Survey crews need an unmanned aircraft that maps large sites in one flight yet takes off and lands vertically in a clearing, with no runway, catapult or net. The product is a fixed-wing VTOL survey drone. One person carries it in an estate car, puts it together in the field without tools and flies it in sun, dust and rain. It carries interchangeable survey payloads, a forward camera view, a command link and centimetre positioning. An error in assembly must not lead to a crash.

It is a premium professional tool, though tooling has to pay for itself at this volume. The maker is a small aircraft firm with general metal, wood and plastics workshops, electronics assembly and the usual suppliers of castings, mouldings, profiles and drive components. It has no composite lay-up room.

| Need | Target or limit |
|---|---|
| Volume | 200 a year |
| Payload | 1 kg, in a room of 130 x 130 x 35 mm |
| Mass ready to fly, without payload | 7.4 kg |
| Endurance without payload | 2.08 h (125 min) |
| Cruise and top speed | 18 and 25 m/s |
| Supply, to suit users' chargers | 22.2 V nominal |
| Span | 2.5 m at most |
| Largest piece when packed | 1.45 x 0.70 x 0.45 m |
| Flight loads, and landing on one foot first | 3 g |
| Protection | IP53 |
| Field assembly | no tools |

The designer's answer:

**What the flight asks**

I size the structure for 9.4 kg: an estimated 8.4 kg of aircraft, already 1 kg over its target, plus 1 kg of payload. That is 92 N, or 23 N for each of four lift rotors. At 3 g the wings carry 277 N.

**1. Separate drives for hover and cruise**

Four fixed rotors lift and a pusher drives. Tilting the lift rotors would save the pusher, but a good hover rotor has a fine pitch. Mine is 17 x 5.8 inches (147 mm pitch). It would need 18/0.147 = 122 rev/s, or 7,350 rpm, just to keep up with cruise, and its limit is 6,500. A tail-sitter would stand its 0.60 m² wing across the wind at touchdown.

- *Lift:* ideal hover power is 185 W a rotor. At 65% rotor efficiency and about 4,750 rpm that is 0.57 N m, against 0.55 rated and 0.95 peak. Full-payload hover must therefore stay short.
- *Cruise:* with an assumed lift-to-drag ratio of 10, drag is 9.2 N. At 18 m/s and 70% propeller efficiency the pusher needs 237 W, or 0.35 N m at 6,500 rpm, against 0.45 rated. Its 13 x 8 inch propeller then has a pitch speed of 22 m/s.

**2. A wing that packs**

A span of 2.2 m gives 0.60 m² and a lift coefficient of 0.77 at 18 m/s. At 1.8 m the induced drag would be half as much again, since (2.2/1.8)² = 1.49.

A one-piece wing can't be packed, so each panel parts 130 mm from the centre. The lift rotors are 781 mm apart lengthwise. Left on the panel, their arms would break the 0.70 m limit, so they unplug from a fixed middle boom.

**3. Carrying 3 g across the joint**

Outside the joint each wing lifts 40 N per g, 0.455 m out.

- *Front joiner, carbon 20 x 17 mm:* it sees 64 N m at the fuselage rail. 64,000/375 mm³ = 171 MPa, where such tubes take about 500. A 12 x 10 tube would reach 730 MPa, so that size serves only as the rear joiner.
- *Wing spar, carbon 16 x 14 mm:* 36 N m at the boom gives 36,000/166 = 217 MPa.
- *Doublers:* 3 mm aluminium links at the root and inner boom ribs pass the moment from spar to front sleeve, because only 6 to 8 mm of plywood is left between the two holes.

The front joiner is 20 mm longer at each end, so it enters first. The rear sleeve floats by 0.5 mm, so that two tubes never fight.

**4. Joints that can't be made wrongly**

Spring latches hold wings and tail panels. A foam gasket keeps rain out and draws the wing latch under its hook. Arms are locked by hand-turned collars on an M30 x 1 thread.

A rotor of the wrong hand would crash the aircraft. Each arm therefore has its key pin at its own angle (45, 135, 225 or 315 degrees), which fits only its own socket while the rotor is upright, and the pin enters before the contacts meet. In an arm turned on its side or upside down the pin can enter another socket, but the contacts then block it.

**5. Balance with and without payload**

The payload hangs at 295 mm from the nose, about 162 mm ahead of the centre of mass, and pulls it 17 mm forward. Sliding the 2.28 kg battery 35 mm aft would return 2.28 x 35/9.4 = 8.5 mm. But if the crew then removed the payload and forgot the battery, the centre of mass would move to about 31% of the chord. The neutral point is estimated at 34%, so the aircraft would remain stable, but only just. That margin is too thin for an estimate, so the chock fits only behind a battery that is fully forward. The pack still slides aft on its way out through the hatch; if it is left there, a post under the hatch lands on it and the hatch can't be shut. With the full 17 mm the centre of mass lies 428 mm ahead of the rear rotors, so the front pair carries 428/781 = 55% of the weight and each needs 0.57 x 0.55/0.50 = 0.63 N m; trim has still to be worked out. With the bay empty the forward battery puts the centre of mass at about 28%, six points ahead of the estimated neutral point, which must be proved in flight.

**6. Tail and landing on three points**

Two tail panels rise at 35 degrees and a fin points down. A tail on the booms would put its loads and controls through the removable arms. The fin's spar is the third leg, and three points stand firmly on rough ground.

The front legs are one sprung aluminium bow. The front feet stand 700 mm ahead of the tail leg, and the loaded centre of mass about 45 mm behind them, so at 3 g the tail leg takes 277 x 45/700 = 18 N. If one front foot takes the other 259 N, the section at the screw hole sees 259 x 0.135 = 35.0 N m. Over 76 mm³ that is 460 MPa. 7075-T6 yields near 500; 6061-T6, near 275, would stay bent.

**7. Control surfaces without slop**

At 25 m/s and a hinge coefficient of 0.4, an aileron needs 383 Pa x 0.0169 m² x 0.044 m x 0.4 = 0.11 N m. The servo gives 0.3 rated and 0.78 at stall. The servo shaft lies on the hinge line, so there are no rods.

The tail servos stay on the fuselage. A wedge on each shaft enters a fork in the ruddervator, and a spring keeps the two seated.

**8. Skins and heat**

Laminated skins would be lighter, but 18 skins on 200 aircraft means 3,600 lay-ups a year. I form them in ASA sheet, which stands sunlight, over plywood ribs. The mass in the last table overturns that choice. ASA grows about 2 mm more than the carbon spar over 30 K, so the spar is bonded only at the boom ribs and slides in the others.

ASA also softens when hot. Lift motors therefore bolt to aluminium mounts in the arms, and the printed pod is only a cowl. The pusher's aluminium firewall still sits in an ASA sleeve, whose temperature over a full flight has to be worked out.

**9. Power and electronics**

A 6S, 27 Ah lithium-ion pack feeds a power board. Four lift motors at 40 A and the pusher at 50 A make 210 A, within the pack's 270 A peak. Hover takes about 65 A.

- Each wing has one blind-mate plug; three phase wires run through boom and arm to each lift motor.
- The pusher's supply is a twisted pair on the keel, about 94 mm below the compass's centre.
- Pulling the battery plug is the only hard isolation. A safety switch on the spine holds the outputs off while hatches are open, but after landing only if the crew presses it, so a microswitch under each hatch disarms the landed aircraft when it opens and bars arming until it is shut.
- A nose camera gives the forward view, a radio the command link and an RTK receiver the centimetre position, for which it needs corrections from a base station. Range and accuracy are to be tested.

**Making**

- *Fuselage, wing, tail and fin skins, root fairings, seam strips:* vacuum formed and trimmed.
- *Flat frames, ribs, floor, rails:* 3 mm birch plywood, laser cut; tabs locate the rails on the floor.
- *Hatches, chin and belly covers, stubs, pods, tips:* printed ASA. Moulds don't pay for one to four pieces an aircraft.
- *Sockets, ferrules, motor mounts, firewall:* turned aluminium, milled or drilled where needed.
- *Landing bow and latches:* laser cut and bent.
- *Control surfaces:* hollow ASA profile, sawn to length.
- *Bought:* motors, rotors, servos, controllers, carbon tubes, battery, antennas, autopilot.

**Assembly and service**

1. Bond frames and landing-gear box into the lower shell, then add the wired deck.
2. Bond in the seam strips and close the upper shell.
3. Fit camera, chin cover, pusher, fin, bow and joiners, then root fairings, tail stubs and tail servos.
4. Build each wing on its spar, close the skins, then fit aileron and controllers. Build the tail panels.
5. Build the arms. Pass each collar on before its ferrule is bonded.
6. Fit the battery, balance, and test before the propellers go on.

Two top hatches reach battery and avionics. Power board and shelf lift out through the rear one. The pusher slides out after three screws, and an aileron comes off after two.

**Check against the brief**

| Target | Verdict |
|---|---|
| 200 a year | Suited to these processes; not costed, so whether the skins' moulds and the profile dies pay for themselves has to be worked out |
| Payload 1 kg and its room | Room met: the opening is 146 x 152 mm. At the corners of a 130 mm square the belly lies 69.1 mm below the shells' parting and the screw heads under the floor 33.7 mm, which leaves 35.4 mm. The belly's scatter must stay within that 0.4 mm, or the belly be drawn deeper. With a belly about 4 mm shallower at the front of the bay, only 32 mm would be left there; the depth has some cost in drag. Hover torque at full load is over the continuous rating, at the front rotors 0.63 N m against 0.55: the hover time that the motors' heating allows has to be worked out and tested, and larger motors fitted if it is too short to take off and land |
| 7.4 kg | Missed: about 8.4 kg estimated, the price of ASA and plywood. Bought-in laminated skins must replace the 18 of ASA, about 1.4 m² and 1.6 kg; at an assumed 0.5 kg/m² they save 1.6 - 0.7 = 0.9 kg, so frames and printed parts must lose the rest. Weights and price have to be worked out |
| 125 min | Missed: cruise at 8.4 kg draws 212 W/0.85 for the pusher and 13 W for avionics, 262 W in all. (599 Wh x 0.9 - 40 for hover)/262 W = 1.9 h, about 114 min; to be tested. At 7.4 kg, 499 Wh/(187 W/0.85 + 13 W) = 2.14 h would pass by only 3%, on an assumed lift-to-drag ratio; drag has to be measured with the deeper belly |
| 18 and 25 m/s | To be tested; stall is near 15 m/s at full load |
| 22.2 V | Met: six cells of 3.7 V |
| Span 2.5 m | Met: 2.2 m |
| Packed size | Met: the fuselage is largest, 1.28 x 0.61 x 0.37 m over joiners and tail rods, with antennas folded and propeller level |
| 3 g | Spar and joiner hold by calculation. The bow has under a tenth in hand (500/460) on an estimated mass, before the notch at its screw hole is counted, so its fatigue life has to be worked out; it is to be tested, as are a landing on the fin first, bonds and skins |
| IP53 | Missed as drawn: the 3.2 mm belly vents, the 3.2 mm slots in the floor over the open payload bay and the firewall's 8 mm air holes admit the 1 mm dust probe. A mesh would stop it but not dust: they need seals or fine filters, with cooling tested behind them. Spray to be tested |
| No tools | Met for wings, tail, arms and hatches; the rotors stay on their arms. Payloads need a piece that isn't in the model yet: short screws would be hidden above a payload that fills its room, so each payload's damper plate is to come with four captive M3 thumb screws, 45 mm long, whose shoulders clamp it to the floor. They stand in the (152 - 130)/2 = 11 mm ahead of the payload and behind it, and their 10 mm heads lie just outside the bay's mouth |
| Errors in assembly | Missed: swapped arms don't fit and a battery left aft keeps its hatch open, but a loose collar or a latch that isn't home gives no warning. Each needs a switch that bars arming, and the wing plugs more contacts; their places and wiring have to be worked out. The model that follows has neither these switches, nor the laminated skins and lighter frames, nor the payloads' plates and thumb screws, nor the seals or filters asked for above, and can't be released without them |

design.py (build123d, millimetres) builds the pieces and their assembly, and ends with product, the parts list, where each made piece names the folder of its shop programs. Its other words: bodies: what moves as one, the first standing still; joins: how the copies of a body hold; joints: a tree, each at 0 in the pose drawn; springs: their two ends; cables: drawn only; order: each copy with the way it comes from, and how far; show: about six seconds of the product at work; yearly: how many are made in a year; spec: the ratings, loads, sizes and flows of such a product; drives: what moves each axis; tools: tool points with their payload; balances: it walks, flies, swims or balances. Part 1 of 5:

FILE: design.py
"""X runs toward the left wing, y aft from the nose, z up from the floor."""
import math
from bisect import bisect
from collections import namedtuple
from functools import cache

from build123d import *


SEAM = 0.154  # bond line between two skins
SEAM_STRIP, SEAM_SPAN = (12, 0.8), (30, 1152)  # laps the fuselage's seam from inside and lines its halves up
BOND = 0.16  # bond line between a skin and what lies inside it
CROWN = (12, 0.012)  # above this height the bond line under the wing's upper skin widens at this rate, as its sheet thins least there
PLY = 3  # frames and ribs, of birch aircraft plywood

# Fuselage, about its datum, which is the parting of the two shells
DATUM_Z, DATUM_RISE = 242, 1.1
HULL = [  # station, half width, height above and depth below the datum, fullness of the belly
    (4, 15, 16, 12, 2.1), (15, 27, 25, 22, 2.1), (35, 41, 37, 33, 2.2), (70, 57, 50, 47, 2.4), (120, 73, 64, 60, 2.8),
    (180, 84, 77, 74, 3.2), (250, 89, 86, 81, 3.4), (330, 88, 90, 80.5, 3.5), (410, 83, 89, 79, 3.5), (500, 74, 84, 75, 3.5),
    (600, 63, 76, 67, 3.4), (700, 53, 66, 58, 3.2), (800, 44, 56, 49, 3), (900, 36, 46, 40, 2.7), (1000, 29.5, 36, 32, 2.5),
    (1100, 25, 27.5, 26, 2.2), (1186, 23.5, 23.5, 23.5, 2)]
NOSE_Y, TAIL_Y = HULL[0][0], HULL[-1][0]
WALL, DRAFT = 1.2, 1.5
LINING = WALL + BOND
BAY_Y, BAY_W, BAY_R = (219, 371), 146, 3.5
CHIN_Y, CHIN_W, CHIN_R = (27.5, 73.5), 62, 4
CHIN_SCREWS = [(x, y) for x in (25.5, -25.5) for y in (33, 68)]
CHIN_BOSS = 6
CAMERA_Z, CAMERA_Y, CAMERA_BEZEL, CAMERA_BARREL = 1, 5, 20.5, 16
PITOT_Y, PITOT_Z, PITOT_D, PITOT_BORE, PITOT_L = -12.5, -32, 5.5, 1.4, 81
PITOT_TIP, PITOT_KNURL, PITOT_BARB, PITOT_SOCKET = (4.4, 15), (16, 37), (3.4, 8), (41.5, 52.5)
STATIC_HOLES, STATIC_BARB = (13, 0.8), 69.5  # from the tip
HELIX_Y, HELIX_Z = 56, 51
VENT_X, VENT_Y, VENT_W, VENT_L = (-10, 0, 10), 797, 3.2, 48
BELLY_Y, BELLY_W, BELLY_L, BELLY_SCREW, BELLY_RIM = 889, 50, 108, 47, 7.5
HATCHES = {"battery": (155, 428, 120), "avionics": (446, 606, 96)}  # from, to, width
HATCH_R, HATCH_SCREW, HATCH_RIB, HATCH_RIB_PITCH = 22, 10, (2, 9), 65
SEAL, SEAL_SEAT, LEDGE_W, LEDGE_T, HATCH_WASHER = (4, 3), WALL + 2.05, 5.5, 1.4, (9, 1)  # the shut hatch squeezes its foam by a third
COVER_GAP = 0.4

# Inside the fuselage
FRAME_Y = {"nose": 112, "bay front": 216.5, "bay rear": 373, "gear": 407, "rear": 612, "cone": 750}
FLOOR_Z, FLOOR_END, RAIL_X, BAY_WALL_X = -32, 618, 48, 75
FLOOR_TOP = FLOOR_Z + PLY
RAIL_TABS, TAB = (160, 290, 440, 590), 20
BATTERY, BATTERY_Y, BATTERY_PAD, BATTERY_EDGE = (76, 190, 76), 188, 2, 12
# The neutral point is estimated at 34% of the mean chord. The centre of mass is at 28% with the bay empty, as drawn, and at 22% with 1 kg aboard
BATTERY_TRAVEL = 35  # room to slide the battery aft on its way out through the hatch; it can't be chocked there
BATTERY_SOCKET, SOCKET_FLANGE, SOCKET_SCREWS = (25, 390, 28), (35, 3), 26  # where plug and socket meet, free under the open hatch; the socket is screwed through the left rail
LEAD_HOLE = (68, 6, 12, 32)  # x, z, width and height of the battery leads' way through the gear frame
SWITCH_Y, SWITCH, SWITCH_THREAD, SWITCH_NUT = 628, (11, 1.5, 14, 5.5), (8, 0.75), (11, 2)  # the safety switch on the spine: flange, its height, barrel length, button
BATTERY_PLUG, BATTERY_SHROUD, BATTERY_STOP = (14, 25, 8), (12, 1), (44, 8)  # a pole's housing, the length of each half, the contact; the shroud's length and wall
STOP_Y = [y + way * (BATTERY[1] / 2 + 0.5 + PLY / 2) for y, way in ((BATTERY_Y, -1), (BATTERY_Y + BATTERY_TRAVEL, 1))]
CHOCK = (40, 14, 10)  # screwed down behind the battery, its only place
CHOCK_Y = BATTERY_Y + BATTERY[1] / 2 + 0.5 + CHOCK[1] / 2
HATCH_POST = (12, 5, 7)  # under the battery hatch: width, thickness, and how far it reaches below the top of the battery, so that it meets one left aft
HATCH_SWITCH = (13, 5.3, 6.5)  # a microswitch on each hatch's rear lug
STRAP_Y, STRAP_W, STRAP_T = (185, 245), 20, 1.2
RADIO, RADIO_AT = (42, 52, 16), (-21, 392)
RECEIVER, RECEIVER_AT = (36, 46, 12), (21, 392)
MODULE_HOLES, FLOOR_NUT = 20, (4.2, 6.5, 1)  # the flanged inserts in the floor: barrel, flange and its thickness
PAYLOAD_NUT = (7, 6.5)  # whole length, and depth of the blind thread; it ends flush under the floor
COMPASS_Y, COMPASS_Z, COMPASS_D, COMPASS_H, CRADLE = 668, 41, 50, 16, (24, 2, 12)  # high in the spine, far from the leads on the keel
BOARD_T, STANDOFF, PILLAR = 1.6, 8, 30
POWER_BOARD, POWER_Y, POWER_HOLES, POWER_T = (78, 112), 505, (68, 94), 2  # unplugged, board and shelf lift out between the joiners and through the hatch
AIR_BOARD, AIR_AT, AIR_HOLES = (48, 26), (63.5, 260), 39
TERMINALS = {  # on the power board
    "battery +": (31, -34), "battery -": (31, -19), "left wing": (32.5, 3), "right wing": (-32.5, 3), "pusher": (0, 48),
    "left wing signals": (35.5, 23), "right wing signals": (-35.5, 23), "autopilot power": (35, 36), "autopilot outputs": (-28.5, 33),
    "left tail servo": (24, 52), "right tail servo": (-24, 52), "pusher signal": (-14.5, 52), "radio": (-24, -52), "payload": (-14, -52)}
BATTERY_POST, RING_LUG = (11, 6.5, 7), (11, 1, 7, 22)  # diameter, height and spigot; eye, thickness, barrel and reach
LUG_TURN, LUG_SLEEVE, GUARD = -20, (8, 13), (14.6, 12.5, 15)  # the heat-shrink sleeve's diameter and start; the guard's width round a post, its reach along the lug and its height
LEAD_PLUG, LEAD_PITCH = (10.4, 21, 14, 10), 11  # thickness, width, height of the socket and of the plug on it
AIR_SENSOR, AIR_PORTS, AIR_PLUG = (-6, 0), 4.4, (9, 7)
BOARD_Z = FLOOR_TOP + STANDOFF
SHELF_Z = BOARD_Z + POWER_T + PILLAR
AUTOPILOT, AUTOPILOT_Y, DAMPER, DAMPER_SPOTS = (46, 84, 20), POWER_Y, (10, 5), (36, 68)
PAYLOAD_Y, PAYLOAD_HOLES, PAYLOAD_SOCKET_X, PAYLOAD_SOCKET_Z = 295, (124, 141), (40, 0, -40), -52.5  # the holes lie ahead of the payload and behind it

# Landing bow
GEAR_Y, GEAR_Z, GEAR_SCREW_X, GEAR_NUT = 390, -80.5, 25.5, (8.7, 2, 6.4)  # the clinch nut: body, its height, the hole
GEAR_SADDLE, GEAR_SADDLE_SCREWS, GEAR_SADDLE_TAP = (10, 30, 18), 21, 8.5  # it seats the bow across its width, and is screwed to the gear plate close to both frames
GEAR_PLATES = {  # height, half width, and the middle and length of the tabs in the frames ahead and behind
    "upper": (GEAR_Z + GEAR_SADDLE[2] + PLY / 2, 67, [(25.5, 22), (58, 18)], [(25.5, 22), (56, 14)]),
    "lower": (-71.5, 48, [(0, 14), (25.5, 22), (45, 6)], [(0, 14), (25.5, 22)])}
BOW_W, BOW_FOOT, BOW_T, FOOT_PAD = 34, 18, 4, (17, 4, 1.5)  # it narrows toward the feet, so that all of each leg springs
BOW_PATH = [(43.2, 45, 24), (6.7, 13, 596), (11.7, 32, 24), (23.3, 0, 0)]  # straight, then bend and its inner radius

# Flying surfaces: leading edge and its sweep, trailing edge and its sweep, camber, thickness, skin
Panel = namedtuple("Panel", "lead sweep trail trail_sweep camber thick skin")
WING = Panel(0, 0.06, 329, -0.042, 0.04, 0.113, 1)
TAIL = Panel(1015, 0.186, 1183, 0, 0, 0.1, 0.8)
FIN = Panel(961, 0.456, 1115, -0.008, 0, 0.09, 0.8)
EDGE_TRIM = 0.5
WING_Y, WING_Z, INCIDENCE, ANHEDRAL = 349, 283.5, 3, 1
ROOT_X, TIP_X, ROOT_GAP = 130, 1030, 0.3  # where the wing parts from the fuselage
ROOT_TRAVEL = 1.2  # how far the latched wing can be pushed in before skins and plugs meet
FAIRING_X, FLARE, FLARE_LEAD, FLARE_TRAIL = 44, 5, 8, 22
WING_TIP = [  # station, leading and trailing edge, their rise, share of the thickness
    (1045, 66, 285, -1.5, 0, 0.96), (1060, 76, 284.5, -3, 0.5, 0.88), (1074, 95, 284, -2.5, 4, 0.76),
    (1086, 122, 282, 0, 9, 0.6), (1095, 156, 280, 4, 13.5, 0.44), (1100, 200, 278, 9, 16, 0.28)]
RIB_X = {"stub": 128.2, "root": 134, "inner boom": 308, "outer boom": 336.6, "servo": 466, "aileron": 548, "middle": 735, "end": 923}
JOINERS = [(428, 283.5, 20, 17), (565, 277.5, 12, 10)]  # y, z, diameter, bore
ROOT_FACE, ROOT_GASKET = RIB_X["root"] - PLY / 2, (3, 4)  # the latched wing squeezes its gasket by 30%
JOINER_X, SLEEVE_WALL, SLEEVE_FLOAT = (305, 285), 1, 0.5  # the front joiner enters first; the rear sleeve can yield chordwise in its ribs
NOSE_STICK = {WING: (8, 6.5), TAIL: (3, 0), FIN: (3, 0)}  # diameter and bore; both skins lap on it at the leading edge
STICK_BOND = (0.25, 0.18)  # in the wing, to the upper skin, whose sheet stays thicker at the nose, and to the lower
SPAR_Y, SPAR_Z, SPAR_FALL, SPAR_D, SPAR_END = 103, 20.6, 0.0135, 16, 930
DOUBLER_X, DOUBLER_RIM = {"root": RIB_X["root"] + PLY, "boom": RIB_X["inner boom"] - PLY}, 6  # they carry the wing's moment from the spar to the front sleeve
WEB_LINE, WEB_T = ((604, 143), (858, 130)), 1.5  # its tongue shows in the lower skin
WEB_LANDS, WEB_RIBS, WEB_HALVING = (660, 785), ("aileron", "middle", "end"), 8  # the web is halved over these ribs and spaces them
PLUG_Y, PLUG_Z, ROOT_PLUG, PLUG_FLOAT = 158, 11, (40, 11), 0.3  # each half floats in its rib
WING_LATCH_Y, TAIL_LATCH_Y = 137, 1075
LATCH_W, LATCH_T, LATCH_L, LATCH_R, LATCH_CATCH, LATCH_HOLES, LATCH_WINDOW = 12, 0.8, 50, 3.2, 1.4, (22, 33, 44), (6, 6.6)
KEEPER_T, KEEPER_HOOK, KEEPER_UNDERCUT = 5, 2.2, 10  # the gasket draws the wing's latch under the hook: the wing is pushed in to free it
WING_LATCH, TAIL_LATCH = (12, 25, 8), (6, 68, 17)  # reach of the window, angle and length of the finger tab
CONTROLLER_AT, CONTROLLER_COVER, CONTROLLER_SCREWS = (241, 150.5), (120, 81), (111, 73)
WINDOW, WINDOW_X, HEAT_SINK, CONTROLLER = (72, 45), 3.5, (58, 38, 2), (70, 26, 9)
SERVO_AT = (505, 251)
SERVO_COVER = [(-32, -39), (32, -39), (32, 1), (21, 1), (21, 39), (-32, 39)]
SERVO_SCREWS = [(-27, -33), (27, -33), (-27, 32), (16, 32)]
COVER_T, LEDGE = 1, 4
SERVO, SERVO_SHAFT_Y = (17, 23.5, 8), 6  # length on the shaft, chord, thickness; the shaft lies 6 from the rear
SPLINE = (4, 3.6, 25, 3.2)  # the servo's standard 4 mm 25T spline: tips, roots, teeth, length
SPLINE_HUB = (6, 0.3, 4.3)  # of a horn or blade: diameter, start and end, from the servo's case
HORN, HORN_SCREWS, HORN_SEAT = (3, 12, 4, 12), (0, 9), 4  # an aileron horn's reach ahead of the hinge and behind it, its thickness and its end; its screws and their heads' seat
TONGUE, TONGUE_TAPER, PILOT = (10, 2.1), 5, (2, 15)  # a tail servo's blade: the wedge's end and its thickness there; the diameter and end of its hinge pin
SERVO_LUGS = {"flat": [(-8.5, -20.5), (-20, -6)], "upright": [-20, 8.5]}
FLAP_CHORD, FLAP_WALL, HINGE_PIN, PLUG_LIP = 44, 0.9, 3, 2.4
AILERON_X, AILERON_L, AILERON_T, AILERON_Z, AILERON_COUPLER = 529.5, 384.5, 13.2, 5, 10
AILERON_GAP, AILERON_PIN, AILERON_SPAR_T = 5.5, (30, 2.1), 1.5  # the pin's length, and how far it reaches past the aileron's own end
HINGE_BLOCK, PIN_RELIEF = (20, [(-8, 5.75), (0, 5.1), (10, 4.1)]), 4  # the pin's seat behind the end rib: its length, and its half height along the chord
AILERON_LIFT = 2.3  # with its two screws out, the aileron tilts so far on its pin, clears the wing and slides off
AILERON_RANGE, RUDDERVATOR_RANGE = (-28, 22), (-20, 28)  # trailing edge down, up
DIHEDRAL, TAIL_ROOT, TAIL_TIP, TAIL_SPAN = 35, 38, 327, 340
TAIL_RIB_X = {"root": 39.8, "middle": 185}
TAIL_RODS = [(1045, 4, 70), (1095, 6, 186)]  # station, diameter, outer end
TAIL_CABLE_WAYS = ((14, -7), (-14, -7), (0, 16))
ROD_START, TAIL_SERVO_X = 7, 33
SERVO_WAY_X, SERVO_WAY = 18.6, (7.6, SERVO[1] + 7, 3.5)  # a tail servo's cut-out in the cone: its place, and its width, length and corner
SERVO_WAY_Y = TAIL.trail - FLAP_CHORD + SERVO_SHAFT_Y - SERVO[1] / 2
STUB_LAP, STUB_FLANGE = 3, 1  # a flange on the tail stub laps the top of that cut-out and is bonded to the cone, against rain
RUDDERVATOR_X, RUDDERVATOR_L, RUDDERVATOR_T, RUDDERVATOR_HUB, RUDDERVATOR_GAP = 44.5, 279, 10.2, 6.2, 2.9
HUB_SPAN, HUB_SLOT, HUB_MOUTH = (-5.5, 7), 0.3, 0.3  # the forked hub on a tail servo's wedge: its ends, its floor, its lead-in; it can follow the wedge by 1.7
HINGE_SPRING, SPRING_POCKET = (0.4, 4.4, 8, 16), (4.8, 8)  # wire, diameter, coils, free length; it presses the hub onto the wedge
FIN_ROOT, FIN_TIP, FIN_END, FIN_RIB_X, FIN_STICK = 20, 250, 262.7, 42, (40, 205)
FIN_SPAR, FIN_SPAR_SPAN, FIN_SPAR_T = ((30, 1043), (250, 1088)), (-8, 260.5), 4  # two points on its line, its two ends; it stands across the fin
ANTENNAS, ANTENNA_BASE, ANTENNA_HUB, ANTENNA_SCREWS, ANTENNA_L, ANTENNA_RAKE = [(105.5, 62), (98, 193)], (28, 2), 3, 20, 184, 1.5
SMA, SMA_FLAT, SMA_L, SMA_NUT, SMA_HOLE = (6.35, 0.706), 2.7, 11, (8, 2), (6.5, 2.8)  # 1/4-36 UNS with one flat, in a standard D-hole

# Booms. A socket, its ferrule and its collar are measured from the end of the middle tube
BOOM_X, BOOM_Z, BOOM_Y, BOOM_D, BOOM_BORE = 322, 267, (366, 672), 25, 23
BOOM_HOLE_Y, BOOM_HOLE = 512, 14
SADDLE_Y, SADDLE_T, SADDLE_H, SADDLE_SCREW, SADDLE_TAP = (402, 538), 12, 21, 17, 8.5
SADDLE_W = RIB_X["outer boom"] - RIB_X["inner boom"] - PLY
ROTOR_Y, ARM_D, ARM_BORE, ARM_START = (87, 868), 18, 16, 20
SOCKET_SPIGOT, SOCKET_BAND, SOCKET_THREAD, SOCKET_WAIST, SOCKET_NOSE = 30, (28, 3), 14, (22.5, 52), (28.4, 60)
SOCKET_RELIEF = (20.5, -2)  # the spigot's bore and where it ends
COLLAR_THREAD, COLLAR_D, COLLAR_SPAN, COLLAR_BORE, FLUTES, FLUTE = (30, 1), 33.5, (3, 68), 28.9, 24, 0.8
FERRULE_D, FERRULE_FLANGE, KEY_R, KEY_D, KEY_L, KEY_REACH = 20, (28, 4), 12.1, 2, 10, 6.5  # the key enters before the contacts do
KEY_ANGLES = {"Left front": 45, "Left rear": 135, "Right front": 225, "Right rear": 315}  # from the top: an arm seats, and its contacts meet, only in its own socket
CLOCK_PIN, CLOCK_AT = (2, 6), {"socket": -6, "ferrule": 26, "mount": 39}  # radial pins on top of each tube clock its bonded fittings
CONTACT_L, CONNECTOR_SPAN = 5, (-9, 14, 30)
POD_D, POD_H, POD_NECK, POD_SOCKET, POD_SEAT, POD_RECESS, POD_WALL = 62, 21, 58, 28, 6.5, (40, 6), 1.6
MOUNT_D, MOUNT_T, MOUNT_L, MOUNT_SPIGOT, MOUNT_BORES, MOUNT_LEADS = 28, 3, 27, 22, (14, 10), (19.5, 8)  # the motor's metal mount inside the pod
MOUNT_HEAD, MOUNT_STEP, MOUNT_FILLET = (18, 22), 16, 3  # from the motor's axis: where the wide head ends and its neck begins, and the step under the plate
MOUNT_RELIEF, POD_SCARF = (-2.5, 25), [(32, 9.5), (45, 4.6), (POD_NECK, 3)]  # height and reach of the flat that clears the pod's recess; the open top of its neck
LOCK_WASHER, COLLAR_RING = (7, 3.4, 1.8), (ARM_D, 2)
Motor = namedtuple("Motor", "d bell seat base stator stack shaft stud")
LIFT_MOTOR = Motor(56, 23, 27, 46, 50, 10, 4, 6)
PUSHER_MOTOR = Motor(42.5, 40, 52.5, 42, 35, 20, 6, 27.5)
MOTOR_PCD, ROTOR_SCREWS = 25, 12  # 4 x M3 on a 25 mm circle; 2 x M3, 12 mm apart
LIFT_ROTOR, PROPELLER = (432, 147, 6), (330, 203, 12)  # diameter, pitch, hub: 17 x 5.8 and 13 x 8 inches
CLAMP_PLATE = (20, 2)
FIREWALL_D, FIREWALL_L, FIREWALL_WEB, FIREWALL_FLANGE, FIREWALL_WALL = 41.8, 33, 3, (47, 1.4), 3.1
FIREWALL_WAIST = (38, -21, -7)  # diameter and ends of the relief between its two lands
FIREWALL_SCREW_Y, FIREWALL_SCREWS = 1159, (-25, 90, 205)

BODY_AT = Pos(0, 0, DATUM_Z) * Rot(DATUM_RISE, 0, 0)
WING_AT = Pos(0, WING_Y, WING_Z) * Rot(0, ANHEDRAL, 0) * Rot(-INCIDENCE, 0, 0)
TAIL_IN_BODY, FIN_IN_BODY = Rot(0, -DIHEDRAL, 0), Rot(0, 90, 0)
TAIL_AT, FIN_AT = BODY_AT * TAIL_IN_BODY, BODY_AT * FIN_IN_BODY
ACROSS, ALONG, FLIP = Plane.XZ.location, Plane.YZ.location, Rot(180, 0, 0)
UP, DOWN = (Align.CENTER, Align.CENTER, Align.MIN), (Align.CENTER, Align.CENTER, Align.MAX)
CUT = Mode.SUBTRACT


# ---- Curves and frames

def curve(points):
    return Edge.make_spline([Vector(*p) for p in points], parameters=list(range(len(points))))


def ring(*sides):
    """A closed wire through runs of points; gaps between the runs are bridged straight."""
    edges = []
    for run, after in zip(sides, sides[1:] + sides[:1]):
        if len(run) > 1:
            edges.append(curve(run))
        if math.dist(run[-1], after[0]) > 1e-6:
            edges.append(Edge.make_line(run[-1], after[0]))
    return Wire(edges)


def sheet_of(*sides):
    """The flat face inside such a ring, looking up."""
    face = Face(ring(*sides))
    return face if face.normal_at().Z > 0 else -face


def polygon(*corners):
    return sheet_of(*([c] for c in corners))


def moved(frame, point):
    return tuple((frame * Pos(*point)).position)


def heading(frame, way):
    return tuple(Vector(moved(frame, way)) - frame.position)


def opposite(at, flip):
    """The place on the right side for a piece that is its own mirror image along its axis `flip`."""
    x, z = (Vector(-v.X, v.Y, v.Z) for v in (Plane(at).x_dir, Plane(at).z_dir))
    p = at.position
    return Plane((-p.X, p.Y, p.Z), -x if flip == "x" else x, -z if flip == "z" else z).location


def both(*places, flip="y"):
    return [*places, *(opposite(at, flip) for at in places)]


def handed(part, hand):
    return part if hand > 0 else mirror(part, Plane.YZ)


def facet(surface, x, y, w, l, side):
    """A flat seat, w by l, that just clears surface(x, y) on its upper (1) or lower (-1) side. Its z points away from the surface."""
    spots = [Vector(x + w * i / 4, y + l * j / 4, surface(x + w * i / 4, y + l * j / 4)) for i in range(-2, 3) for j in range(-2, 3)]
    along, aft = spots[22] - spots[2], spots[14] - spots[10]
    normal = along.cross(aft).normalized() * side
    return Plane(spots[12] + normal * max((p - spots[12]).dot(normal) for p in spots), along, normal).location


def through(sketch, reach=120):
    """Cuts a sketch through the piece being built, square to its parting."""
    extrude(sketch, amount=reach, both=True, dir=(0, 0, 1), mode=CUT)


def turned(*outline):
    """Revolves (radius, z) corners about z."""
    revolve(Plane.XZ * polygon(*outline), Axis.Z)


# ---- The fuselage's surface

@cache
def hull_row(y):
    u, us = math.sqrt(y + 2), [math.sqrt(row[0] + 2) for row in HULL]
    k = min(max(bisect(us, u) - 1, 0), len(us) - 2)

    def slope(j, i):
        a, b = ((HULL[m + 1][i] - HULL[m][i]) / (us[m + 1] - us[m]) for m in (min(max(j - 1, 0), len(us) - 3), min(j, len(us) - 2)))
        return (a + b) / 2 if j < len(us) - 1 else (3 * b - a) / 2

    h = us[k + 1] - us[k]
    t = (u - us[k]) / h
    return [(1 + 2 * t) * (1 - t) ** 2 * HULL[k][i] + t * t * (3 - 2 * t) * HULL[k + 1][i]
            + h * t * (1 - t) * ((1 - t) * slope(k, i) - t * slope(k + 1, i)) for i in range(1, 5)]


def depth(x, y, z):
    """How far a point lies under the fuselage's outer face."""
    side, step, lean = (1 if z >= 0 else -1), 0.05, math.tan(math.radians(DRAFT))

    def reach(x, y, z):
        w, top, keel, n = hull_row(y)
        h, n = (top, 2 + (n - 2) / 5) if side > 0 else (keel, n)
        return (abs(x / (w - lean * side * z)) ** n + abs(z / h) ** n) ** (1 / n)

    r = reach(x, y, z)
    return (1 - r) * step / math.hypot(reach(x + step, y, z) - r, reach(x, y + step, z) - r, reach(x, y, z + step) - r)


def crossing(inside, near, far):
    """Where inside() stops being true between near and far."""
    for _ in range(22):
        mid = (near + far) / 2
        near, far = (mid, far) if inside(mid) else (near, mid)
    return near


def on_hull(start, way, inset=0):
    def at(t):
        return tuple(a + t * b for a, b in zip(start, way))
    return at(crossing(lambda t: depth(*at(t)) > inset, 0, 110))


def hull_z(x, y, side, inset=0):
    return on_hull((x, y, 0), (0, 0, side), inset)[2]


@cache
def hull_arc(y, side, inset, rim=SEAM / 2):
    w, top, keel, _ = hull_row(y)
    turns = [math.pi * k / 20 for k in range(21)]
    return [on_hull((0, y, side * rim), tuple(Vector(w * math.cos(a), 0, side * (top if side > 0 else keel) * math.sin(a)).normalized()), inset) for a in turns]


def stations(y0, y1):
    a, b = math.sqrt(y0 + 2), math.sqrt(y1 + 2)
    count = max(4, round((b - a) / 0.85))
    return [(a + (b - a) * k / count) ** 2 - 2 for k in (*range(count), count - 0.5, count)]


@cache
def hull_layer(side, y0, y1, outer, inner):
    """What lies between two depths under the upper (1) or lower (-1) surface."""
    return Solid.make_loft([ring(hull_arc(y, side, outer), hull_arc(y, side, inner)[::-1]) for y in stations(y0, y1)])


@cache
def hull_half(side, y0, y1, inset):
    return Solid.make_loft([ring(hull_arc(y, side, inset)) for y in stations(y0, y1)])


def hull_plug(y0, y1, inset=LINING):
    return Solid.make_loft([ring(hull_arc(y, 1, inset), hull_arc(y, -1, inset)[::-1]) for y in stations(y0, y1)])


def frame_outline(y, inset=LINING):
    """The inside of the shells at a frame, taken at its narrower face."""
    sides = [hull_arc(min(y - PLY / 2, y + PLY / 2, key=lambda s: hull_row(s)[0] + hull_row(s)[1 if side > 0 else 2]), side, inset) for side in (1, -1)]
    upper, lower = ([(x, z) for x, _, z in run] for run in sides)
    return sheet_of(upper, [upper[-1], *lower[-2:0:-1], upper[0]])


def seam_arc(y, inset):
    """The narrower of the two shells beside the seam, from below it to above it."""
    return [(min(on_hull((0, y, side * max(abs(z), 1)), (1, 0, 0), inset)[0] for side in (1, -1)), y, z) for z in (SEAM_STRIP[0] * k / 4 for k in range(-2, 3))]


def seam_room(y0, y1):
    """What a frame between two stations gives up on either side, so that the seam strips can be slid down behind it."""
    x, z = min(seam_arc(y, LINING + SEAM_STRIP[1] + 0.1)[0][0] for y in (y0, y1)), -SEAM_STRIP[0] / 2 - 0.3
    return [polygon((s * x, z), (s * (x + 20), z), (s * (x + 20), 100), (s * x, 100)) for s in (1, -1)]


def pane(w, l, r):
    face = Face.make_rect(w, l)
    return face.fillet_2d(r, face.vertices())


def rounded(y0, y1, w, r, grow=0):
    return Pos(0, (y0 + y1) / 2) * pane(w + 2 * grow, y1 - y0 + 2 * grow, max(r + grow, 1))


def prism(sketch):
    return extrude(sketch, amount=120, both=True, dir=(0, 0, 1), mode=Mode.PRIVATE)


# ---- Wing, tail and fin sections

def lead_y(panel, x):
    return panel.lead + panel.sweep * x


def trail_y(panel, x):
    return panel.trail + panel.trail_sweep * x


def foil_point(panel, x, side, inset, u):
    """A NACA four-digit section is the inside of the skin; u runs from 0 at the nose to 1 at the trailing edge."""
    nose = lead_y(panel, x) + panel.skin
    chord = trail_y(panel, x) - nose

    def inner(u):
        s = u * u
        camber = (0.8 * s - s * s) / 0.16 if s < 0.4 else (0.2 + 0.8 * s - s * s) / 0.36
        half = 0.2969 * u - 0.126 * s - 0.3516 * s ** 2 + 0.2843 * s ** 3 - 0.1036 * s ** 4
        return Vector(x, nose + s * chord, chord * (panel.camber * camber + side * 5 * panel.thick * half) + side * SEAM / 2)

    way = (inner(u + 1e-4) - inner(u - 1e-4)).normalized()
    return tuple(inner(u) + Vector(0, -way.Z, way.Y) * side * (panel.skin - inset))


def foil(panel, x, side, inset=0, end=1.0):
    return [foil_point(panel, x, side, inset, end * k / 24) for k in range(25)]


def foil_u(panel, x, y, side, inset):
    return crossing(lambda u: foil_point(panel, x, side, inset, u)[1] < y, 0, 1)


def foil_z(panel, x, y, side, inset=0):
    return foil_point(panel, x, side, inset, foil_u(panel, x, y, side, inset))[2]


def crowned(z):
    return z - CROWN[1] * max(z - CROWN[0], 0)


def foil_sides(panel, x, inset, to):
    """The upper side from the nose back to y = to, and the lower side forward again."""
    upper, lower = (foil(panel, x, side, inset, foil_u(panel, x, to, side, inset)) for side in (1, -1))
    nose = (x, upper[0][1], 0)
    if panel == WING and inset:
        upper = [(x, y, crowned(z)) for x, y, z in upper]
    return [nose, *upper[1:]], [*lower[:0:-1], nose]


def skin(panel, side, x0, x1):
    return Solid.make_loft([ring(foil(panel, x, side), foil(panel, x, side, panel.skin)[::-1]) for x in (x0, x1)], True)


def rib_outline(panel, x, to=None):
    """A rib's outline in y and z, taken at its outer face."""
    x += PLY / 2
    return sheet_of(*([p[1:] for p in run] for run in foil_sides(panel, x, panel.skin + BOND, to or trail_y(panel, x) - 14)))


@cache
def stick_centre(panel, x):
    """Where the nose stick nests between the skins at a station."""
    skins = [[foil_point(panel, x, side, panel.skin, k / 300)[1:] for k in range(120)] for side in (1, -1)]
    gaps, nose = STICK_BOND if panel == WING else (BOND, BOND), lead_y(panel, x) + panel.skin

    def room(centre):
        """How far the stick could move toward the upper skin, and toward the lower."""
        return [min(math.dist(centre, p) for p in points) - NOSE_STICK[panel][0] / 2 - gap for points, gap in zip(skins, gaps)]

    def middle(y):
        def low(z):
            over, under = room((y, z))
            return over > under

        return y, crossing(low, *(foil_z(panel, x, y, side, panel.skin) for side in (-1, 1)))

    return middle(crossing(lambda y: min(room(middle(y))) < 0, nose, nose + 12))


def stick_point(panel, span, x):
    """The wing's two sticks lie in one line."""
    a, b = (Vector(end, *stick_centre(panel, end)) for end in ((ROOT_X, TIP_X) if panel == WING else span))
    return a + (b - a) * ((x - a.X) / (b.X - a.X))


def stick_at(panel, span):
    a, b = (stick_point(panel, span, x) for x in span)
    return Plane(a, z_dir=b - a).location


def stick_length(panel, span):
    return round(math.dist(*(tuple(stick_point(panel, span, x)) for x in span)), 1)


def nose_cut(y):
    return Pos(y - 20, 0) * Face.make_rect(40, 60)


def trailing_trim(panel, x0, x1):
    return polygon(*((x, trail_y(panel, x) - EDGE_TRIM) for x in (x0 - 20, x1 + 20)), (x1 + 20, panel.trail + 20), (x0 - 20, panel.trail + 20))


def skin_seat(panel, x, y, w, l, side, inset):
    """A flat seat outside the skin (inset 0) or inside it."""
    return facet(lambda x, y: foil_z(panel, x, y, side, inset), x, y, w, l, -side if inset else side)


WING_IN_BODY = BODY_AT.inverse() * WING_AT
HINGE_IN_WING = (Pos(AILERON_X, trail_y(WING, AILERON_X) - FLAP_CHORD, AILERON_Z) * Rot(0, 0, math.degrees(math.atan(WING.trail_sweep)))
                 * Rot(-math.degrees(math.atan(AILERON_Z / FLAP_CHORD)), 0, 0))
HINGE_IN_TAIL = Pos(RUDDERVATOR_X, TAIL.trail - FLAP_CHORD, 0)
TAIL_SERVO_IN_TAIL = Pos(TAIL_SERVO_X, TAIL.trail - FLAP_CHORD, 0)
SERVO_SHIFT = -4  # from the aileron's end to its servo's case
SERVO_IN_WING = HINGE_IN_WING * Pos(SERVO_SHIFT, 0, 0)


def in_wing(x, y, z):
    """Where a line across the aircraft at y and z meets the wing's station x."""
    a, b = (Vector(moved(WING_AT.inverse(), (s, y, z))) for s in (0, 1000))
    return tuple(a + (b - a) * ((x - a.X) / (b.X - a.X)))[1:]


def spar_z(x):
    return SPAR_Z - SPAR_FALL * x


def web_y(x):
    (x0, y0), (x1, y1) = WEB_LINE
    return y0 + (y1 - y0) * (x - x0) / (x1 - x0)


def fairing_point(x, side, inset, u):
    """The wing's section, swollen and drawn out where it nears the fuselage."""
    def near(u, blend):
        return 1 - math.tanh((1 - depth(*moved(WING_IN_BODY, foil_point(WING, x, side, 0, u)))) / blend)

    _, y, z = foil_point(WING, x, side, inset - FLARE * near(u, 7) * (1 - u ** 8), u)
    return x, y - FLARE_LEAD * near(0, 14) * (1 - u * u) ** 4 + FLARE_TRAIL * near(1, 14) * u ** 6, z


def fairing_section(x, side, inset=0):
    return [fairing_point(x, side, inset, k / 24) for k in range(25)]


def fairing_stations():
    return [FAIRING_X + (ROOT_X - ROOT_GAP - FAIRING_X) * k / 14 for k in range(15)]


# ---- Fuselage: shells and covers

GEAR_SCREWS = [(x, GEAR_Y) for x in (GEAR_SCREW_X, -GEAR_SCREW_X)]
JOINERS_IN_BODY = [(*moved(BODY_AT.inverse(), (0, y, z))[1:], d) for y, z, d, _ in JOINERS]
CABLE_HOLE = (*moved(WING_IN_BODY, (70, PLUG_Y, PLUG_Z))[1:], 18)
BELLY_SEAT = facet(lambda x, y: hull_z(x, y, -1), 0, BELLY_Y, 2, 2 * BELLY_SCREW, -1) * FLIP  # z points inward
SWITCH_SEAT = facet(lambda x, y: hull_z(x, y, 1), 0, SWITCH_Y, SWITCH[0], SWITCH[0], 1)
BELLY_SPAN = (BELLY_Y - BELLY_L / 2, BELLY_Y + BELLY_L / 2)
LENGTHWISE = Rot(0, 0, -90)  # ledges and boom fairings are built along x, the long side of the printer's bed
LUGS = {name: [facet(lambda x, y: hull_z(x, y, 1, LINING), 0, y + way * HATCH_SCREW, 12, 9, -1) * FLIP * Rot(0, 0, 90 - 90 * way) for y, way in ((y0, 1), (y1, -1))]
        for name, (y0, y1, _) in HATCHES.items()}


def shell_holes(side):
    """Holes that are drilled from outside: where each meets the shell, its way out, its diameter."""
    radial = [(FIREWALL_SCREW_Y, 0, a, 2.9) for a in FIREWALL_SCREWS if math.sin(math.radians(a)) * side > 0]
    if side > 0:
        radial += [(y, z, a, d + 0.5) for y, z, d in JOINERS_IN_BODY for a in (0, 180)]
        radial += [(*CABLE_HOLE[:2], a, CABLE_HOLE[2]) for a in (0, 180)]
        radial += [(y, 0, a, d + 0.5) for y, d, _ in TAIL_RODS for a in (DIHEDRAL, 180 - DIHEDRAL)]
    ways = [(math.cos(math.radians(a)), 0, math.sin(math.radians(a))) for _, _, a, _ in radial]
    switch = [(tuple(SWITCH_SEAT.position), heading(SWITCH_SEAT, (0, 0, 1)), SWITCH_THREAD[0] + 0.2)] if side > 0 else []
    return [(on_hull((0, y, z), way), way, d) for (y, z, _, d), way in zip(radial, ways)] + switch


def shell_cuts(side):
    with BuildSketch() as cuts:
        if side > 0:
            for hatch in HATCHES.values():
                add(rounded(*hatch, HATCH_R))
            with Locations((0, HELIX_Y)):
                Circle(6)
            with Locations((SERVO_WAY_X, SERVO_WAY_Y), (-SERVO_WAY_X, SERVO_WAY_Y)):
                RectangleRounded(*SERVO_WAY)  # the tail servos pass here
        else:
            add(rounded(*BAY_Y, BAY_W, BAY_R))
            add(rounded(*CHIN_Y, CHIN_W, CHIN_R))
            add(rounded(*BELLY_SPAN, BELLY_W, CHIN_R))
            with Locations(*GEAR_SCREWS):
                RectangleRounded(GEAR_SADDLE[0] + 1.6, GEAR_SADDLE[1] + 1.6, 1.6)
            with Locations(*((x, VENT_Y) for x in VENT_X)):
                SlotOverall(VENT_L, VENT_W, rotation=90)
            with Locations((0, FIN_SPAR[0][1] - 0.3)):
                RectangleRounded(2 * fin_spar_half(0) + 0.6, FIN_SPAR_T + 3.6, 1.6)
    return cuts.sketch


def make_shell(side):
    cuts = shell_cuts(side)
    with BuildPart() as shell:
        add(hull_layer(side, NOSE_Y, TAIL_Y, 0, WALL))
        through(cuts)
        for at, way, d in shell_holes(side):
            with Locations(Plane(at, z_dir=way)):
                Cylinder(d / 2, d + 6, mode=CUT)
    return shell.part


@cache
def make_seam_strip():
    with BuildPart() as strip:
        add(Solid.make_loft([ring(seam_arc(y, LINING), seam_arc(y, LINING + SEAM_STRIP[1])[::-1]) for y in stations(*SEAM_SPAN)]))
    return strip.part


def make_hatch(name):
    y0, y1, w = HATCHES[name]
    count = round((y1 - y0) / HATCH_RIB_PITCH)
    with BuildPart() as hatch:
        add(hull_layer(1, y0 - 12, y1 + 12, WALL / 2, WALL + HATCH_RIB[1]))
        with BuildSketch(mode=Mode.PRIVATE) as ribs:  # they carry the screws' pull out to the seal's long sides
            with Locations((0, (y0 + y1) / 2)):
                with GridLocations(0, (y1 - y0) / count, 1, count):
                    Rectangle(w - 2 * LEDGE_W - 6, HATCH_RIB[0])
        add(prism(ribs.sketch), mode=Mode.INTERSECT)
        add(hull_layer(1, y0 - 12, y1 + 12, 0, WALL))
        add(prism(rounded(y0, y1, w, HATCH_R, -COVER_GAP)), mode=Mode.INTERSECT)
        if name == "battery":
            low = FLOOR_TOP + BATTERY_PAD + BATTERY[2] - HATCH_POST[2]
            with Locations((0, CHOCK_Y, low)):
                Box(*HATCH_POST[:2], hull_z(0, CHOCK_Y, 1, WALL / 2) - low, align=UP)
        with Locations((0, y0 + HATCH_SCREW), (0, y1 - HATCH_SCREW)):
            Hole(2, 120)
    return hatch.part


def hatch_rim(name, *section):
    """A section that runs round a hatch's opening. Its corners are (distance outside the edge, depth under the skin)."""
    y0, y1, w = HATCHES[name]
    x, r = w / 2 - HATCH_R, HATCH_R
    edge = Wire([Edge.make_line((0, y0), (x, y0)), Edge.make_tangent_arc((x, y0), (1, 0), (x + r, y0 + r)), Edge.make_line((x + r, y0 + r), (x + r, y1 - r)),
                 Edge.make_tangent_arc((x + r, y1 - r), (0, 1), (x, y1)), Edge.make_line((x, y1), (0, y1))])

    def place(share):
        (px, py, _), way = edge @ share, edge % share
        spot = Vector(px, py, hull_z(px, py, 1))
        inward = Vector(*(depth(*(spot + step)) - depth(*(spot - step)) for step in (Vector(1, 0, 0), Vector(0, 1, 0), Vector(0, 0, 1)))).normalized()
        outward = inward.cross(way).normalized()
        return ring(*([on_hull(tuple(spot + outward * s + inward * 8), tuple(-inward), deep)] for s, deep in section))

    count = round(edge.length / 7)
    half = Solid.make_loft([place(k / count) for k in range(count + 1)])
    return half + half.mirror(Plane.YZ)


def make_hatch_seal(name):
    top, inner = SEAL_SEAT - SEAL[1], -1 - SEAL[0]
    with BuildPart() as seal:
        add(hatch_rim(name, (-1, top), (-1, SEAL_SEAT), (inner, SEAL_SEAT), (inner, top)))
    return seal.part


def make_hatch_ledge(name):
    """Bonded under the shell; its rebate carries the seal, and the hatch is screwed down on its two lugs."""
    back, lugs = SEAL_SEAT + LEDGE_T, [LENGTHWISE * at for at in LUGS[name]]
    rim = hatch_rim(name, (LEDGE_W, LINING), (LEDGE_W, back), (-LEDGE_W, back), (-LEDGE_W, SEAL_SEAT), (0.5, SEAL_SEAT), (0.5, LINING))
    with BuildPart() as ledge:
        with Locations(*lugs):
            Box(12, 2 * (HATCH_SCREW - LEDGE_W) + 0.5, 6, align=DOWN)
            with Locations((0, -HATCH_SCREW / 2, LINING - back + 0.4)):
                Box(12, HATCH_SCREW, 6 + LINING - back + 0.4, align=DOWN)
            Hole(2, 20)
        add(rim.moved(LENGTHWISE))
    return ledge.part


def make_camera_mount():
    with BuildPart() as mount:
        add(hull_plug(CAMERA_Y, CAMERA_Y + 8.5, LINING + 0.1))
        extrude(mount.faces().sort_by(Axis.Y)[-1], 1.5, dir=(0, 1, 0))  # a land in place of a feather edge
        with Locations(Pos(0, CAMERA_Y, CAMERA_Z) * ACROSS):
            Hole(CAMERA_BARREL / 2 + 0.1)
    return mount.part


def chin_seats():
    return [(x, y, hull_z(x, y, -1) - 1) for x, y in CHIN_SCREWS]


def make_chin_cover():
    span = (CHIN_Y[0] - 9, CHIN_Y[1] + 9)
    with BuildPart() as cover:
        with Locations(Pos(0, PITOT_SOCKET[1], PITOT_Z) * ACROSS):
            Cylinder(PITOT_D / 2 + 1.8, 22, align=UP)  # the pitot tube's socket
        add(hull_half(-1, *span, WALL / 2), mode=Mode.INTERSECT)
        add(hull_layer(-1, *span, 0, WALL))
        add(prism(rounded(*CHIN_Y, CHIN_W, CHIN_R, -COVER_GAP)), mode=Mode.INTERSECT)
        with Locations(*chin_seats()):
            Cylinder(3.6, CHIN_BOSS, align=UP)
            Cylinder(3.1, 8, align=DOWN, mode=CUT)
            Cylinder(1.7, 30, mode=CUT)
        with Locations(Pos(0, 0, PITOT_Z) * ACROSS):
            Hole(PITOT_D / 2 + 0.1, PITOT_L)
            Hole(PITOT_D / 2 + 0.8, PITOT_SOCKET[0])
    return cover.part


def make_chin_frame():
    span = (CHIN_Y[0] - 9, CHIN_Y[1] + 9)
    tops = [(x, y, z + CHIN_BOSS) for x, y, z in chin_seats()]
    with BuildPart() as frame:
        with Locations(*tops):
            Cylinder(5.2, 10)
        add(hull_half(-1, *span, LINING + 0.8), mode=Mode.INTERSECT)
        add(hull_layer(-1, *span, LINING, LINING + 1.8))
        add(prism(rounded(*CHIN_Y, CHIN_W, CHIN_R, 4)), mode=Mode.INTERSECT)
        with Locations((0, 0, -12)):
            Box(200, 200, 20, align=UP, mode=CUT)
        through(rounded(CHIN_Y[0] + 2, CHIN_Y[1] - 4, CHIN_W - 26, CHIN_R))
        with Locations(*tops):
            Cylinder(3.9, 20, align=DOWN, mode=CUT)
            Cylinder(2, 30, mode=CUT)
    return frame.part


def d_hole(grow=0):
    """The flat keeps an SMA jack from turning."""
    d, flat = SMA_HOLE
    return Face(Wire.make_circle(d / 2 + grow)) - Pos(0, flat + grow + d / 2) * Face.make_rect(d, d)


def make_antenna_boss():
    with BuildPart() as boss:
        with Locations((0, HELIX_Y, HELIX_Z)):
            Cone(23, 13, 20, align=DOWN)
            through(Pos(0, HELIX_Y) * d_hole(0.1))
            with Locations((0, 0, -4)):
                Cylinder(5.5, 20, align=DOWN, mode=CUT)
        add(hull_half(1, HELIX_Y - 32, HELIX_Y + 32, -0.1), mode=CUT)
    return boss.part


def in_belly(solid):
    return BELLY_SEAT.inverse() * solid


def make_belly_cover():
    """Carries the pusher's controller; the heat sink looks through its window."""
    span = (BELLY_SPAN[0] - 14, BELLY_SPAN[1] + 14)
    with BuildPart() as cover:
        Box(CONTROLLER[1] + 2, CONTROLLER[0] + 2, BELLY_RIM, align=UP)
        add(in_belly(hull_half(-1, *span, WALL / 2)), mode=Mode.INTERSECT)
        add(in_belly(hull_layer(-1, *span, 0, WALL)))
        add(in_belly(prism(rounded(*BELLY_SPAN, BELLY_W, CHIN_R, -COVER_GAP))), mode=Mode.INTERSECT)
        through(pane(CONTROLLER[1] - 2, HEAT_SINK[0], 1))
        with GridLocations(0, 2 * BELLY_SCREW, 1, 2):
            Hole(1.45)
    return cover.part


def make_belly_frame():
    span = (BELLY_SPAN[0] - 14, BELLY_SPAN[1] + 14)
    with BuildPart() as frame:
        Box(BELLY_W + 2, BELLY_L + 10, 2 * (BELLY_RIM + 5))
        add(in_belly(hull_half(-1, *span, LINING)), mode=Mode.INTERSECT)
        through(pane(BELLY_W - 8, 2 * BELLY_SCREW - 9, 4))
        with Locations((0, 0, BELLY_RIM - 0.5)):
            Box(BELLY_W - 14, 2 * BELLY_L, 10, align=UP, mode=CUT)  # the controller's leads pass
        with GridLocations(0, 2 * BELLY_SCREW, 1, 2):
            Hole(1.75)
    return frame.part


def firewall_outline():
    r, (flange, lip) = FIREWALL_D / 2, FIREWALL_FLANGE
    return [(6, lip), (flange / 2 - 0.3, lip), (flange / 2, lip - 0.3), (flange / 2, 0), (r, 0), (r, 0.5 - FIREWALL_L), (r - 0.5, -FIREWALL_L),
            (r - FIREWALL_WALL, -FIREWALL_L), (r - FIREWALL_WALL, lip - FIREWALL_WEB), (6, lip - FIREWALL_WEB)]


FIREWALL_IN_BODY = Pos(0, TAIL_Y + 0.1, 0) * Rot(-90, 0, 0)
FIREWALL_TAPS = [Pos(0, 0, FIREWALL_SCREW_Y - TAIL_Y - 0.1) * Rot(0, 0, -a) * Rot(0, 90, 0) * Pos(0, 0, FIREWALL_D / 2) for a in FIREWALL_SCREWS]
FIREWALL_VENTS = (13.6, 8)  # radius and size of four holes for the leads and for cooling air

def make_firewall():
    """A cup that slides out of the tail cone with the pusher once its three screws are out."""
    waist, z0, z1 = FIREWALL_WAIST
    with BuildPart() as firewall:
        turned(*firewall_outline())
        revolve(Plane.XZ * polygon((waist / 2, z0), (FIREWALL_D, z0), (FIREWALL_D, z1), (waist / 2, z1)), Axis.Z, mode=CUT)
        with PolarLocations(MOTOR_PCD / 2, 4):
            Cylinder(1.7, 10, mode=CUT)
        with PolarLocations(FIREWALL_VENTS[0], 4, 45):
            Cylinder(FIREWALL_VENTS[1] / 2, 10, mode=CUT)
        with Locations(*FIREWALL_TAPS):
            Cylinder(1.25, 8, mode=CUT)
    return firewall.part


def make_tail_sleeve():
    """Bonded in the end of the cone; it gives the firewall a round seat, and its screws something solid to clamp."""
    with BuildPart() as sleeve:
        add(FIREWALL_IN_BODY.inverse() * hull_plug(TAIL_Y - FIREWALL_L, TAIL_Y - 0.3))
        Hole(FIREWALL_D / 2 + 0.15, 2 * FIREWALL_L)
        with Locations(*FIREWALL_TAPS):
            Cylinder(1.45, 10, mode=CUT)
    return sleeve.part


# ---- Fuselage: frames and decks

BAY_WALL_SPAN = (FRAME_Y["bay front"] + PLY / 2 + 0.1, FRAME_Y["bay rear"] - PLY / 2 - 0.1)


def make_frame(name):
    y, gap = FRAME_Y[name], RAIL_X + PLY / 2 + 0.1
    with BuildPart() as frame:
        with BuildSketch():
            add(frame_outline(y, WALL + BOND / 2 if name == "rear" else LINING))  # the rear frame's short horns need a closer bond line
            w, top, keel, _ = hull_row(y)
            if name == "cone":
                with Locations((0, (top - keel) / 2)):
                    Ellipse(w - 11, (top + keel) / 2 - 11, mode=CUT)
            else:  # open above the floor
                shoulder = HATCHES["battery"][2] / 2 + 7 if w > 80 else gap
                right = [(gap, FLOOR_Z), (gap, 14), (shoulder, 34), (shoulder, 120)]
                add(polygon(*right, *((-x, z) for x, z in right[::-1])), mode=CUT)
            add(seam_room(y - PLY / 2, y + PLY / 2), mode=CUT)
            if name == "bay rear":
                with Locations(*((x, PAYLOAD_SOCKET_Z) for x in PAYLOAD_SOCKET_X)):
                    Rectangle(8.2, 8.2, mode=CUT)
            if name in ("bay rear", "gear"):
                for z, _, *tabs in GEAR_PLATES.values():
                    for x, length in tabs[name == "gear"]:
                        with Locations(*{(x, z), (-x, z)}):
                            Rectangle(length + 0.2, PLY + 0.2, mode=CUT)
            if name == "gear":
                with Locations(LEAD_HOLE[:2], (-LEAD_HOLE[0], LEAD_HOLE[1])):
                    SlotOverall(LEAD_HOLE[3], LEAD_HOLE[2], rotation=90, mode=CUT)  # the battery leads pass on the left
            if name in ("nose", "gear", "rear"):
                with Locations((0, FLOOR_Z - 13)):
                    SlotOverall(w, 13, mode=CUT)
        extrude(amount=PLY / 2, both=True)
    return frame.part


MODULE_SPOTS = [(x, y + s * MODULE_HOLES / 2) for x, y in (RADIO_AT, RECEIVER_AT) for s in (1, -1)]
PAYLOAD_SPOTS = [(i * PAYLOAD_HOLES[0] / 2, PAYLOAD_Y + j * PAYLOAD_HOLES[1] / 2) for i in (1, -1) for j in (1, -1)]  # M3 for a payload's damper plate
CHOCK_SPOTS = [(0, CHOCK_Y)]
POWER_SPOTS = [(i * POWER_HOLES[0] / 2, POWER_Y + j * POWER_HOLES[1] / 2) for i in (1, -1) for j in (1, -1)]
AIR_SPOTS = [(AIR_AT[0], AIR_AT[1] + s * AIR_HOLES / 2) for s in (1, -1)]  # reached from the payload bay
BOARD_SPOTS = POWER_SPOTS + AIR_SPOTS


def make_floor():
    """Battery tray, roof of the payload bay and avionics deck in one."""
    half, wide = RAIL_X + PLY / 2, BAY_WALL_X + PLY / 2
    right = [(half, STOP_Y[0] - 8), (half, BAY_WALL_SPAN[0]), (wide, BAY_WALL_SPAN[0]), (wide, BAY_WALL_SPAN[1]), (half, BAY_WALL_SPAN[1]), (half, FLOOR_END)]
    with BuildPart() as floor:
        with BuildSketch():
            add(polygon(*right, *((-x, y) for x, y in right[::-1])))
            with Locations(*((s * RAIL_X, y) for s in (1, -1) for y in RAIL_TABS)):
                Rectangle(PLY + 0.2, TAB + 0.2, mode=CUT)
            with Locations(*((s * (BATTERY[0] / 2 + 1), y) for s in (1, -1) for y in STRAP_Y)):
                Rectangle(3.2, STRAP_W + 2, mode=CUT)
            with Locations(*((0, y) for y in STOP_Y)):
                Rectangle(TAB + 0.2, PLY + 0.2, mode=CUT)
            with Locations(*((x, 340) for x in (-60, -15, 15, 60))):
                SlotOverall(21, 3.2, rotation=90, mode=CUT)
            with Locations(*((x, PAYLOAD_Y + 8) for x in (-17, 17))):
                SlotOverall(18, 8, rotation=90, mode=CUT)
            with Locations(*MODULE_SPOTS, *CHOCK_SPOTS, *PAYLOAD_SPOTS):
                Circle(FLOOR_NUT[0] / 2 + 0.1, mode=CUT)
            with Locations(*BOARD_SPOTS):
                Circle(1.7, mode=CUT)
            for y, w, length in ((432, 64, 22), (POWER_Y, 54, 100), (584, 64, 36)):
                with Locations((0, y)):
                    RectangleRounded(w, length, 8, mode=CUT)
        extrude(amount=PLY)
    return floor.part


@cache
def make_rail():
    (y1, z1, _), (y2, z2, _) = JOINERS_IN_BODY
    front, rear, ear = FRAME_Y["nose"] + 18, FRAME_Y["rear"] + 4, BATTERY_SOCKET[1] - SOCKET_FLANGE[0] / 2
    with BuildPart() as rail:
        with BuildSketch():
            add(polygon((front, FLOOR_TOP), (rear, FLOOR_TOP), (rear, z2 - 8), (y2 + 10, z2 + 14), (y1 + 16, z1 + 19), (ear + 2, z1 + 19), (ear - 14, 12),
                        (FRAME_Y["bay front"], 12), (front, FLOOR_TOP + 12)))
            with Locations(*((y, FLOOR_TOP) for y in RAIL_TABS)):
                Rectangle(TAB, 2 * PLY)
            for y, z, d in JOINERS_IN_BODY:
                with Locations((y, z)):
                    Circle((d + 0.1) / 2, mode=CUT)
            with Locations(BATTERY_SOCKET[1:]):
                Rectangle(BATTERY_PLUG[0] + 0.3, 2 * BATTERY_PLUG[0] + 0.3, mode=CUT)
                with GridLocations(SOCKET_SCREWS, 0, 2, 1):
                    Circle(FLOOR_NUT[0] / 2 + 0.1, mode=CUT)
            with Locations((255, -8), (330, -8)):
                SlotOverall(62, 22, mode=CUT)
            with Locations(((y1 + y2) / 2 + 3, 8)):
                RectangleRounded(92, 54, 14, mode=CUT)
        extrude(amount=PLY / 2, both=True)
    return rail.part


@cache
def make_bay_wall():
    y0, y1 = BAY_WALL_SPAN
    x = BAY_WALL_X + PLY / 2
    with BuildPart() as wall:
        with BuildSketch():
            add(sheet_of([(y, hull_z(x, y, -1, LINING)) for y in (y0 + (y1 - y0) * k / 8 for k in range(9))], [(y1, FLOOR_Z)], [(y0, FLOOR_Z)]))
        extrude(amount=PLY / 2, both=True)
    return wall.part


def make_gear_plate(name):
    """The upper plate takes the bow's screws and spreads their load across both frames; the lower one steadies the saddles."""
    span, (_, half, *tabs) = FRAME_Y["gear"] - FRAME_Y["bay rear"], GEAR_PLATES[name]
    front, rear = (min(half, max(x + length / 2 for x, length in row) + 8) for row in tabs)
    inside = (span - PLY) / 2 - 0.1
    with BuildPart() as plate:
        with BuildSketch():
            add(polygon((front, -inside), (rear - 3 * (name == "upper"), inside), (3 * (name == "upper") - rear, inside), (-front, -inside)))
            for way, row in zip((-1, 1), tabs):
                for x, length in row:
                    with Locations(*{(x, way * span / 2), (-x, way * span / 2)}):
                        Rectangle(length, PLY + 0.2)
            with GridLocations(2 * GEAR_SCREW_X, 0, 2, 1):
                if name == "upper":
                    Circle(GEAR_NUT[2] / 2, mode=CUT)
                    with GridLocations(0, GEAR_SADDLE_SCREWS, 1, 2):
                        Circle(1.7, mode=CUT)
                else:
                    Rectangle(GEAR_SADDLE[0] + 0.4, GEAR_SADDLE[1] + 0.6, mode=CUT)
            RectangleRounded(24, 17, 5, mode=CUT)
            if name == "upper":
                with GridLocations(2 * 49, 0, 2, 1):
                    RectangleRounded(18, 15, 5, mode=CUT)
        extrude(amount=PLY / 2, both=True)
    return plate.part


@cache
def make_gear_saddle():
    with BuildPart() as saddle:
        Box(*GEAR_SADDLE, align=UP)
        Hole(2.75)
        with Locations((0, 0, GEAR_SADDLE[2])):
            with GridLocations(0, GEAR_SADDLE_SCREWS, 1, 2):
                Hole(1.5, GEAR_SADDLE_TAP)
                Hole(1.25, GEAR_SADDLE_TAP + 2)
    return saddle.part


def make_compass_cradle():
    """A bridge across the spine, bonded to the upper shell by its two feet."""
    length, thick, foot = CRADLE
    span = (COMPASS_Y - length, COMPASS_Y + length)
    with BuildPart() as cradle:
        with Locations((0, COMPASS_Y, COMPASS_Z)):
            Box(200, length, foot, align=DOWN)
        add(hull_half(1, *span, LINING), mode=Mode.INTERSECT)
        add(hull_half(1, *span, LINING + thick) & Pos(0, COMPASS_Y, COMPASS_Z - thick) * Box(200, 2 * length - 2, foot, align=DOWN, mode=Mode.PRIVATE), mode=CUT)
    return cradle.part


def make_avionics_shelf():
    with BuildPart() as shelf:
        with BuildSketch():
            RectangleRounded(*POWER_BOARD, 5)
            with GridLocations(*POWER_HOLES, 2, 2):
                Circle(1.7, mode=CUT)
            with GridLocations(POWER_BOARD[0], 0, 2, 1):
                RectangleRounded(30, 82, 8, mode=CUT)  # the wing leads rise here
            RectangleRounded(20, 80, 8, mode=CUT)
        extrude(amount=PLY)
    return shelf.part


def make_battery_pad():
    with BuildPart() as pad:
        with BuildSketch():
            RectangleRounded(BATTERY[0] - 4, BATTERY[1] + BATTERY_TRAVEL - 6, 5)
            with Locations((0, CHOCK_Y - sum(STOP_Y) / 2)):
                Rectangle(CHOCK[0] + 1, CHOCK[1] + 1, mode=CUT)
        extrude(amount=BATTERY_PAD)
    return pad.part


def make_battery_chock():
    with BuildPart() as chock:
        with BuildSketch():
            RectangleRounded(*CHOCK[:2], 2)
            Circle(1.7, mode=CUT)
        extrude(amount=CHOCK[2])
    return chock.part


@cache
def make_battery_stop():
    with BuildPart() as stop:
        with BuildSketch():
            Rectangle(*BATTERY_STOP, align=(Align.CENTER, Align.MIN))
            fillet(vertices().group_by(Axis.Y)[-1], 4)
            Rectangle(TAB, 2 * PLY)
        extrude(amount=PLY / 2, both=True)
    return stop.part


def fin_spar_y(x):
    (x0, y0), (x1, y1) = FIN_SPAR
    return y0 + (y1 - y0) * (x - x0) / (x1 - x0)


def fin_spar_half(x):
    """Half the spar's width: it fills the fin from skin to skin below the rib."""
    x = min(max(x, FIN_RIB_X), FIN_TIP)
    return min(foil_z(FIN, x, fin_spar_y(x) + e * FIN_SPAR_T / 2, 1, FIN.skin + BOND) for e in (1, -1))
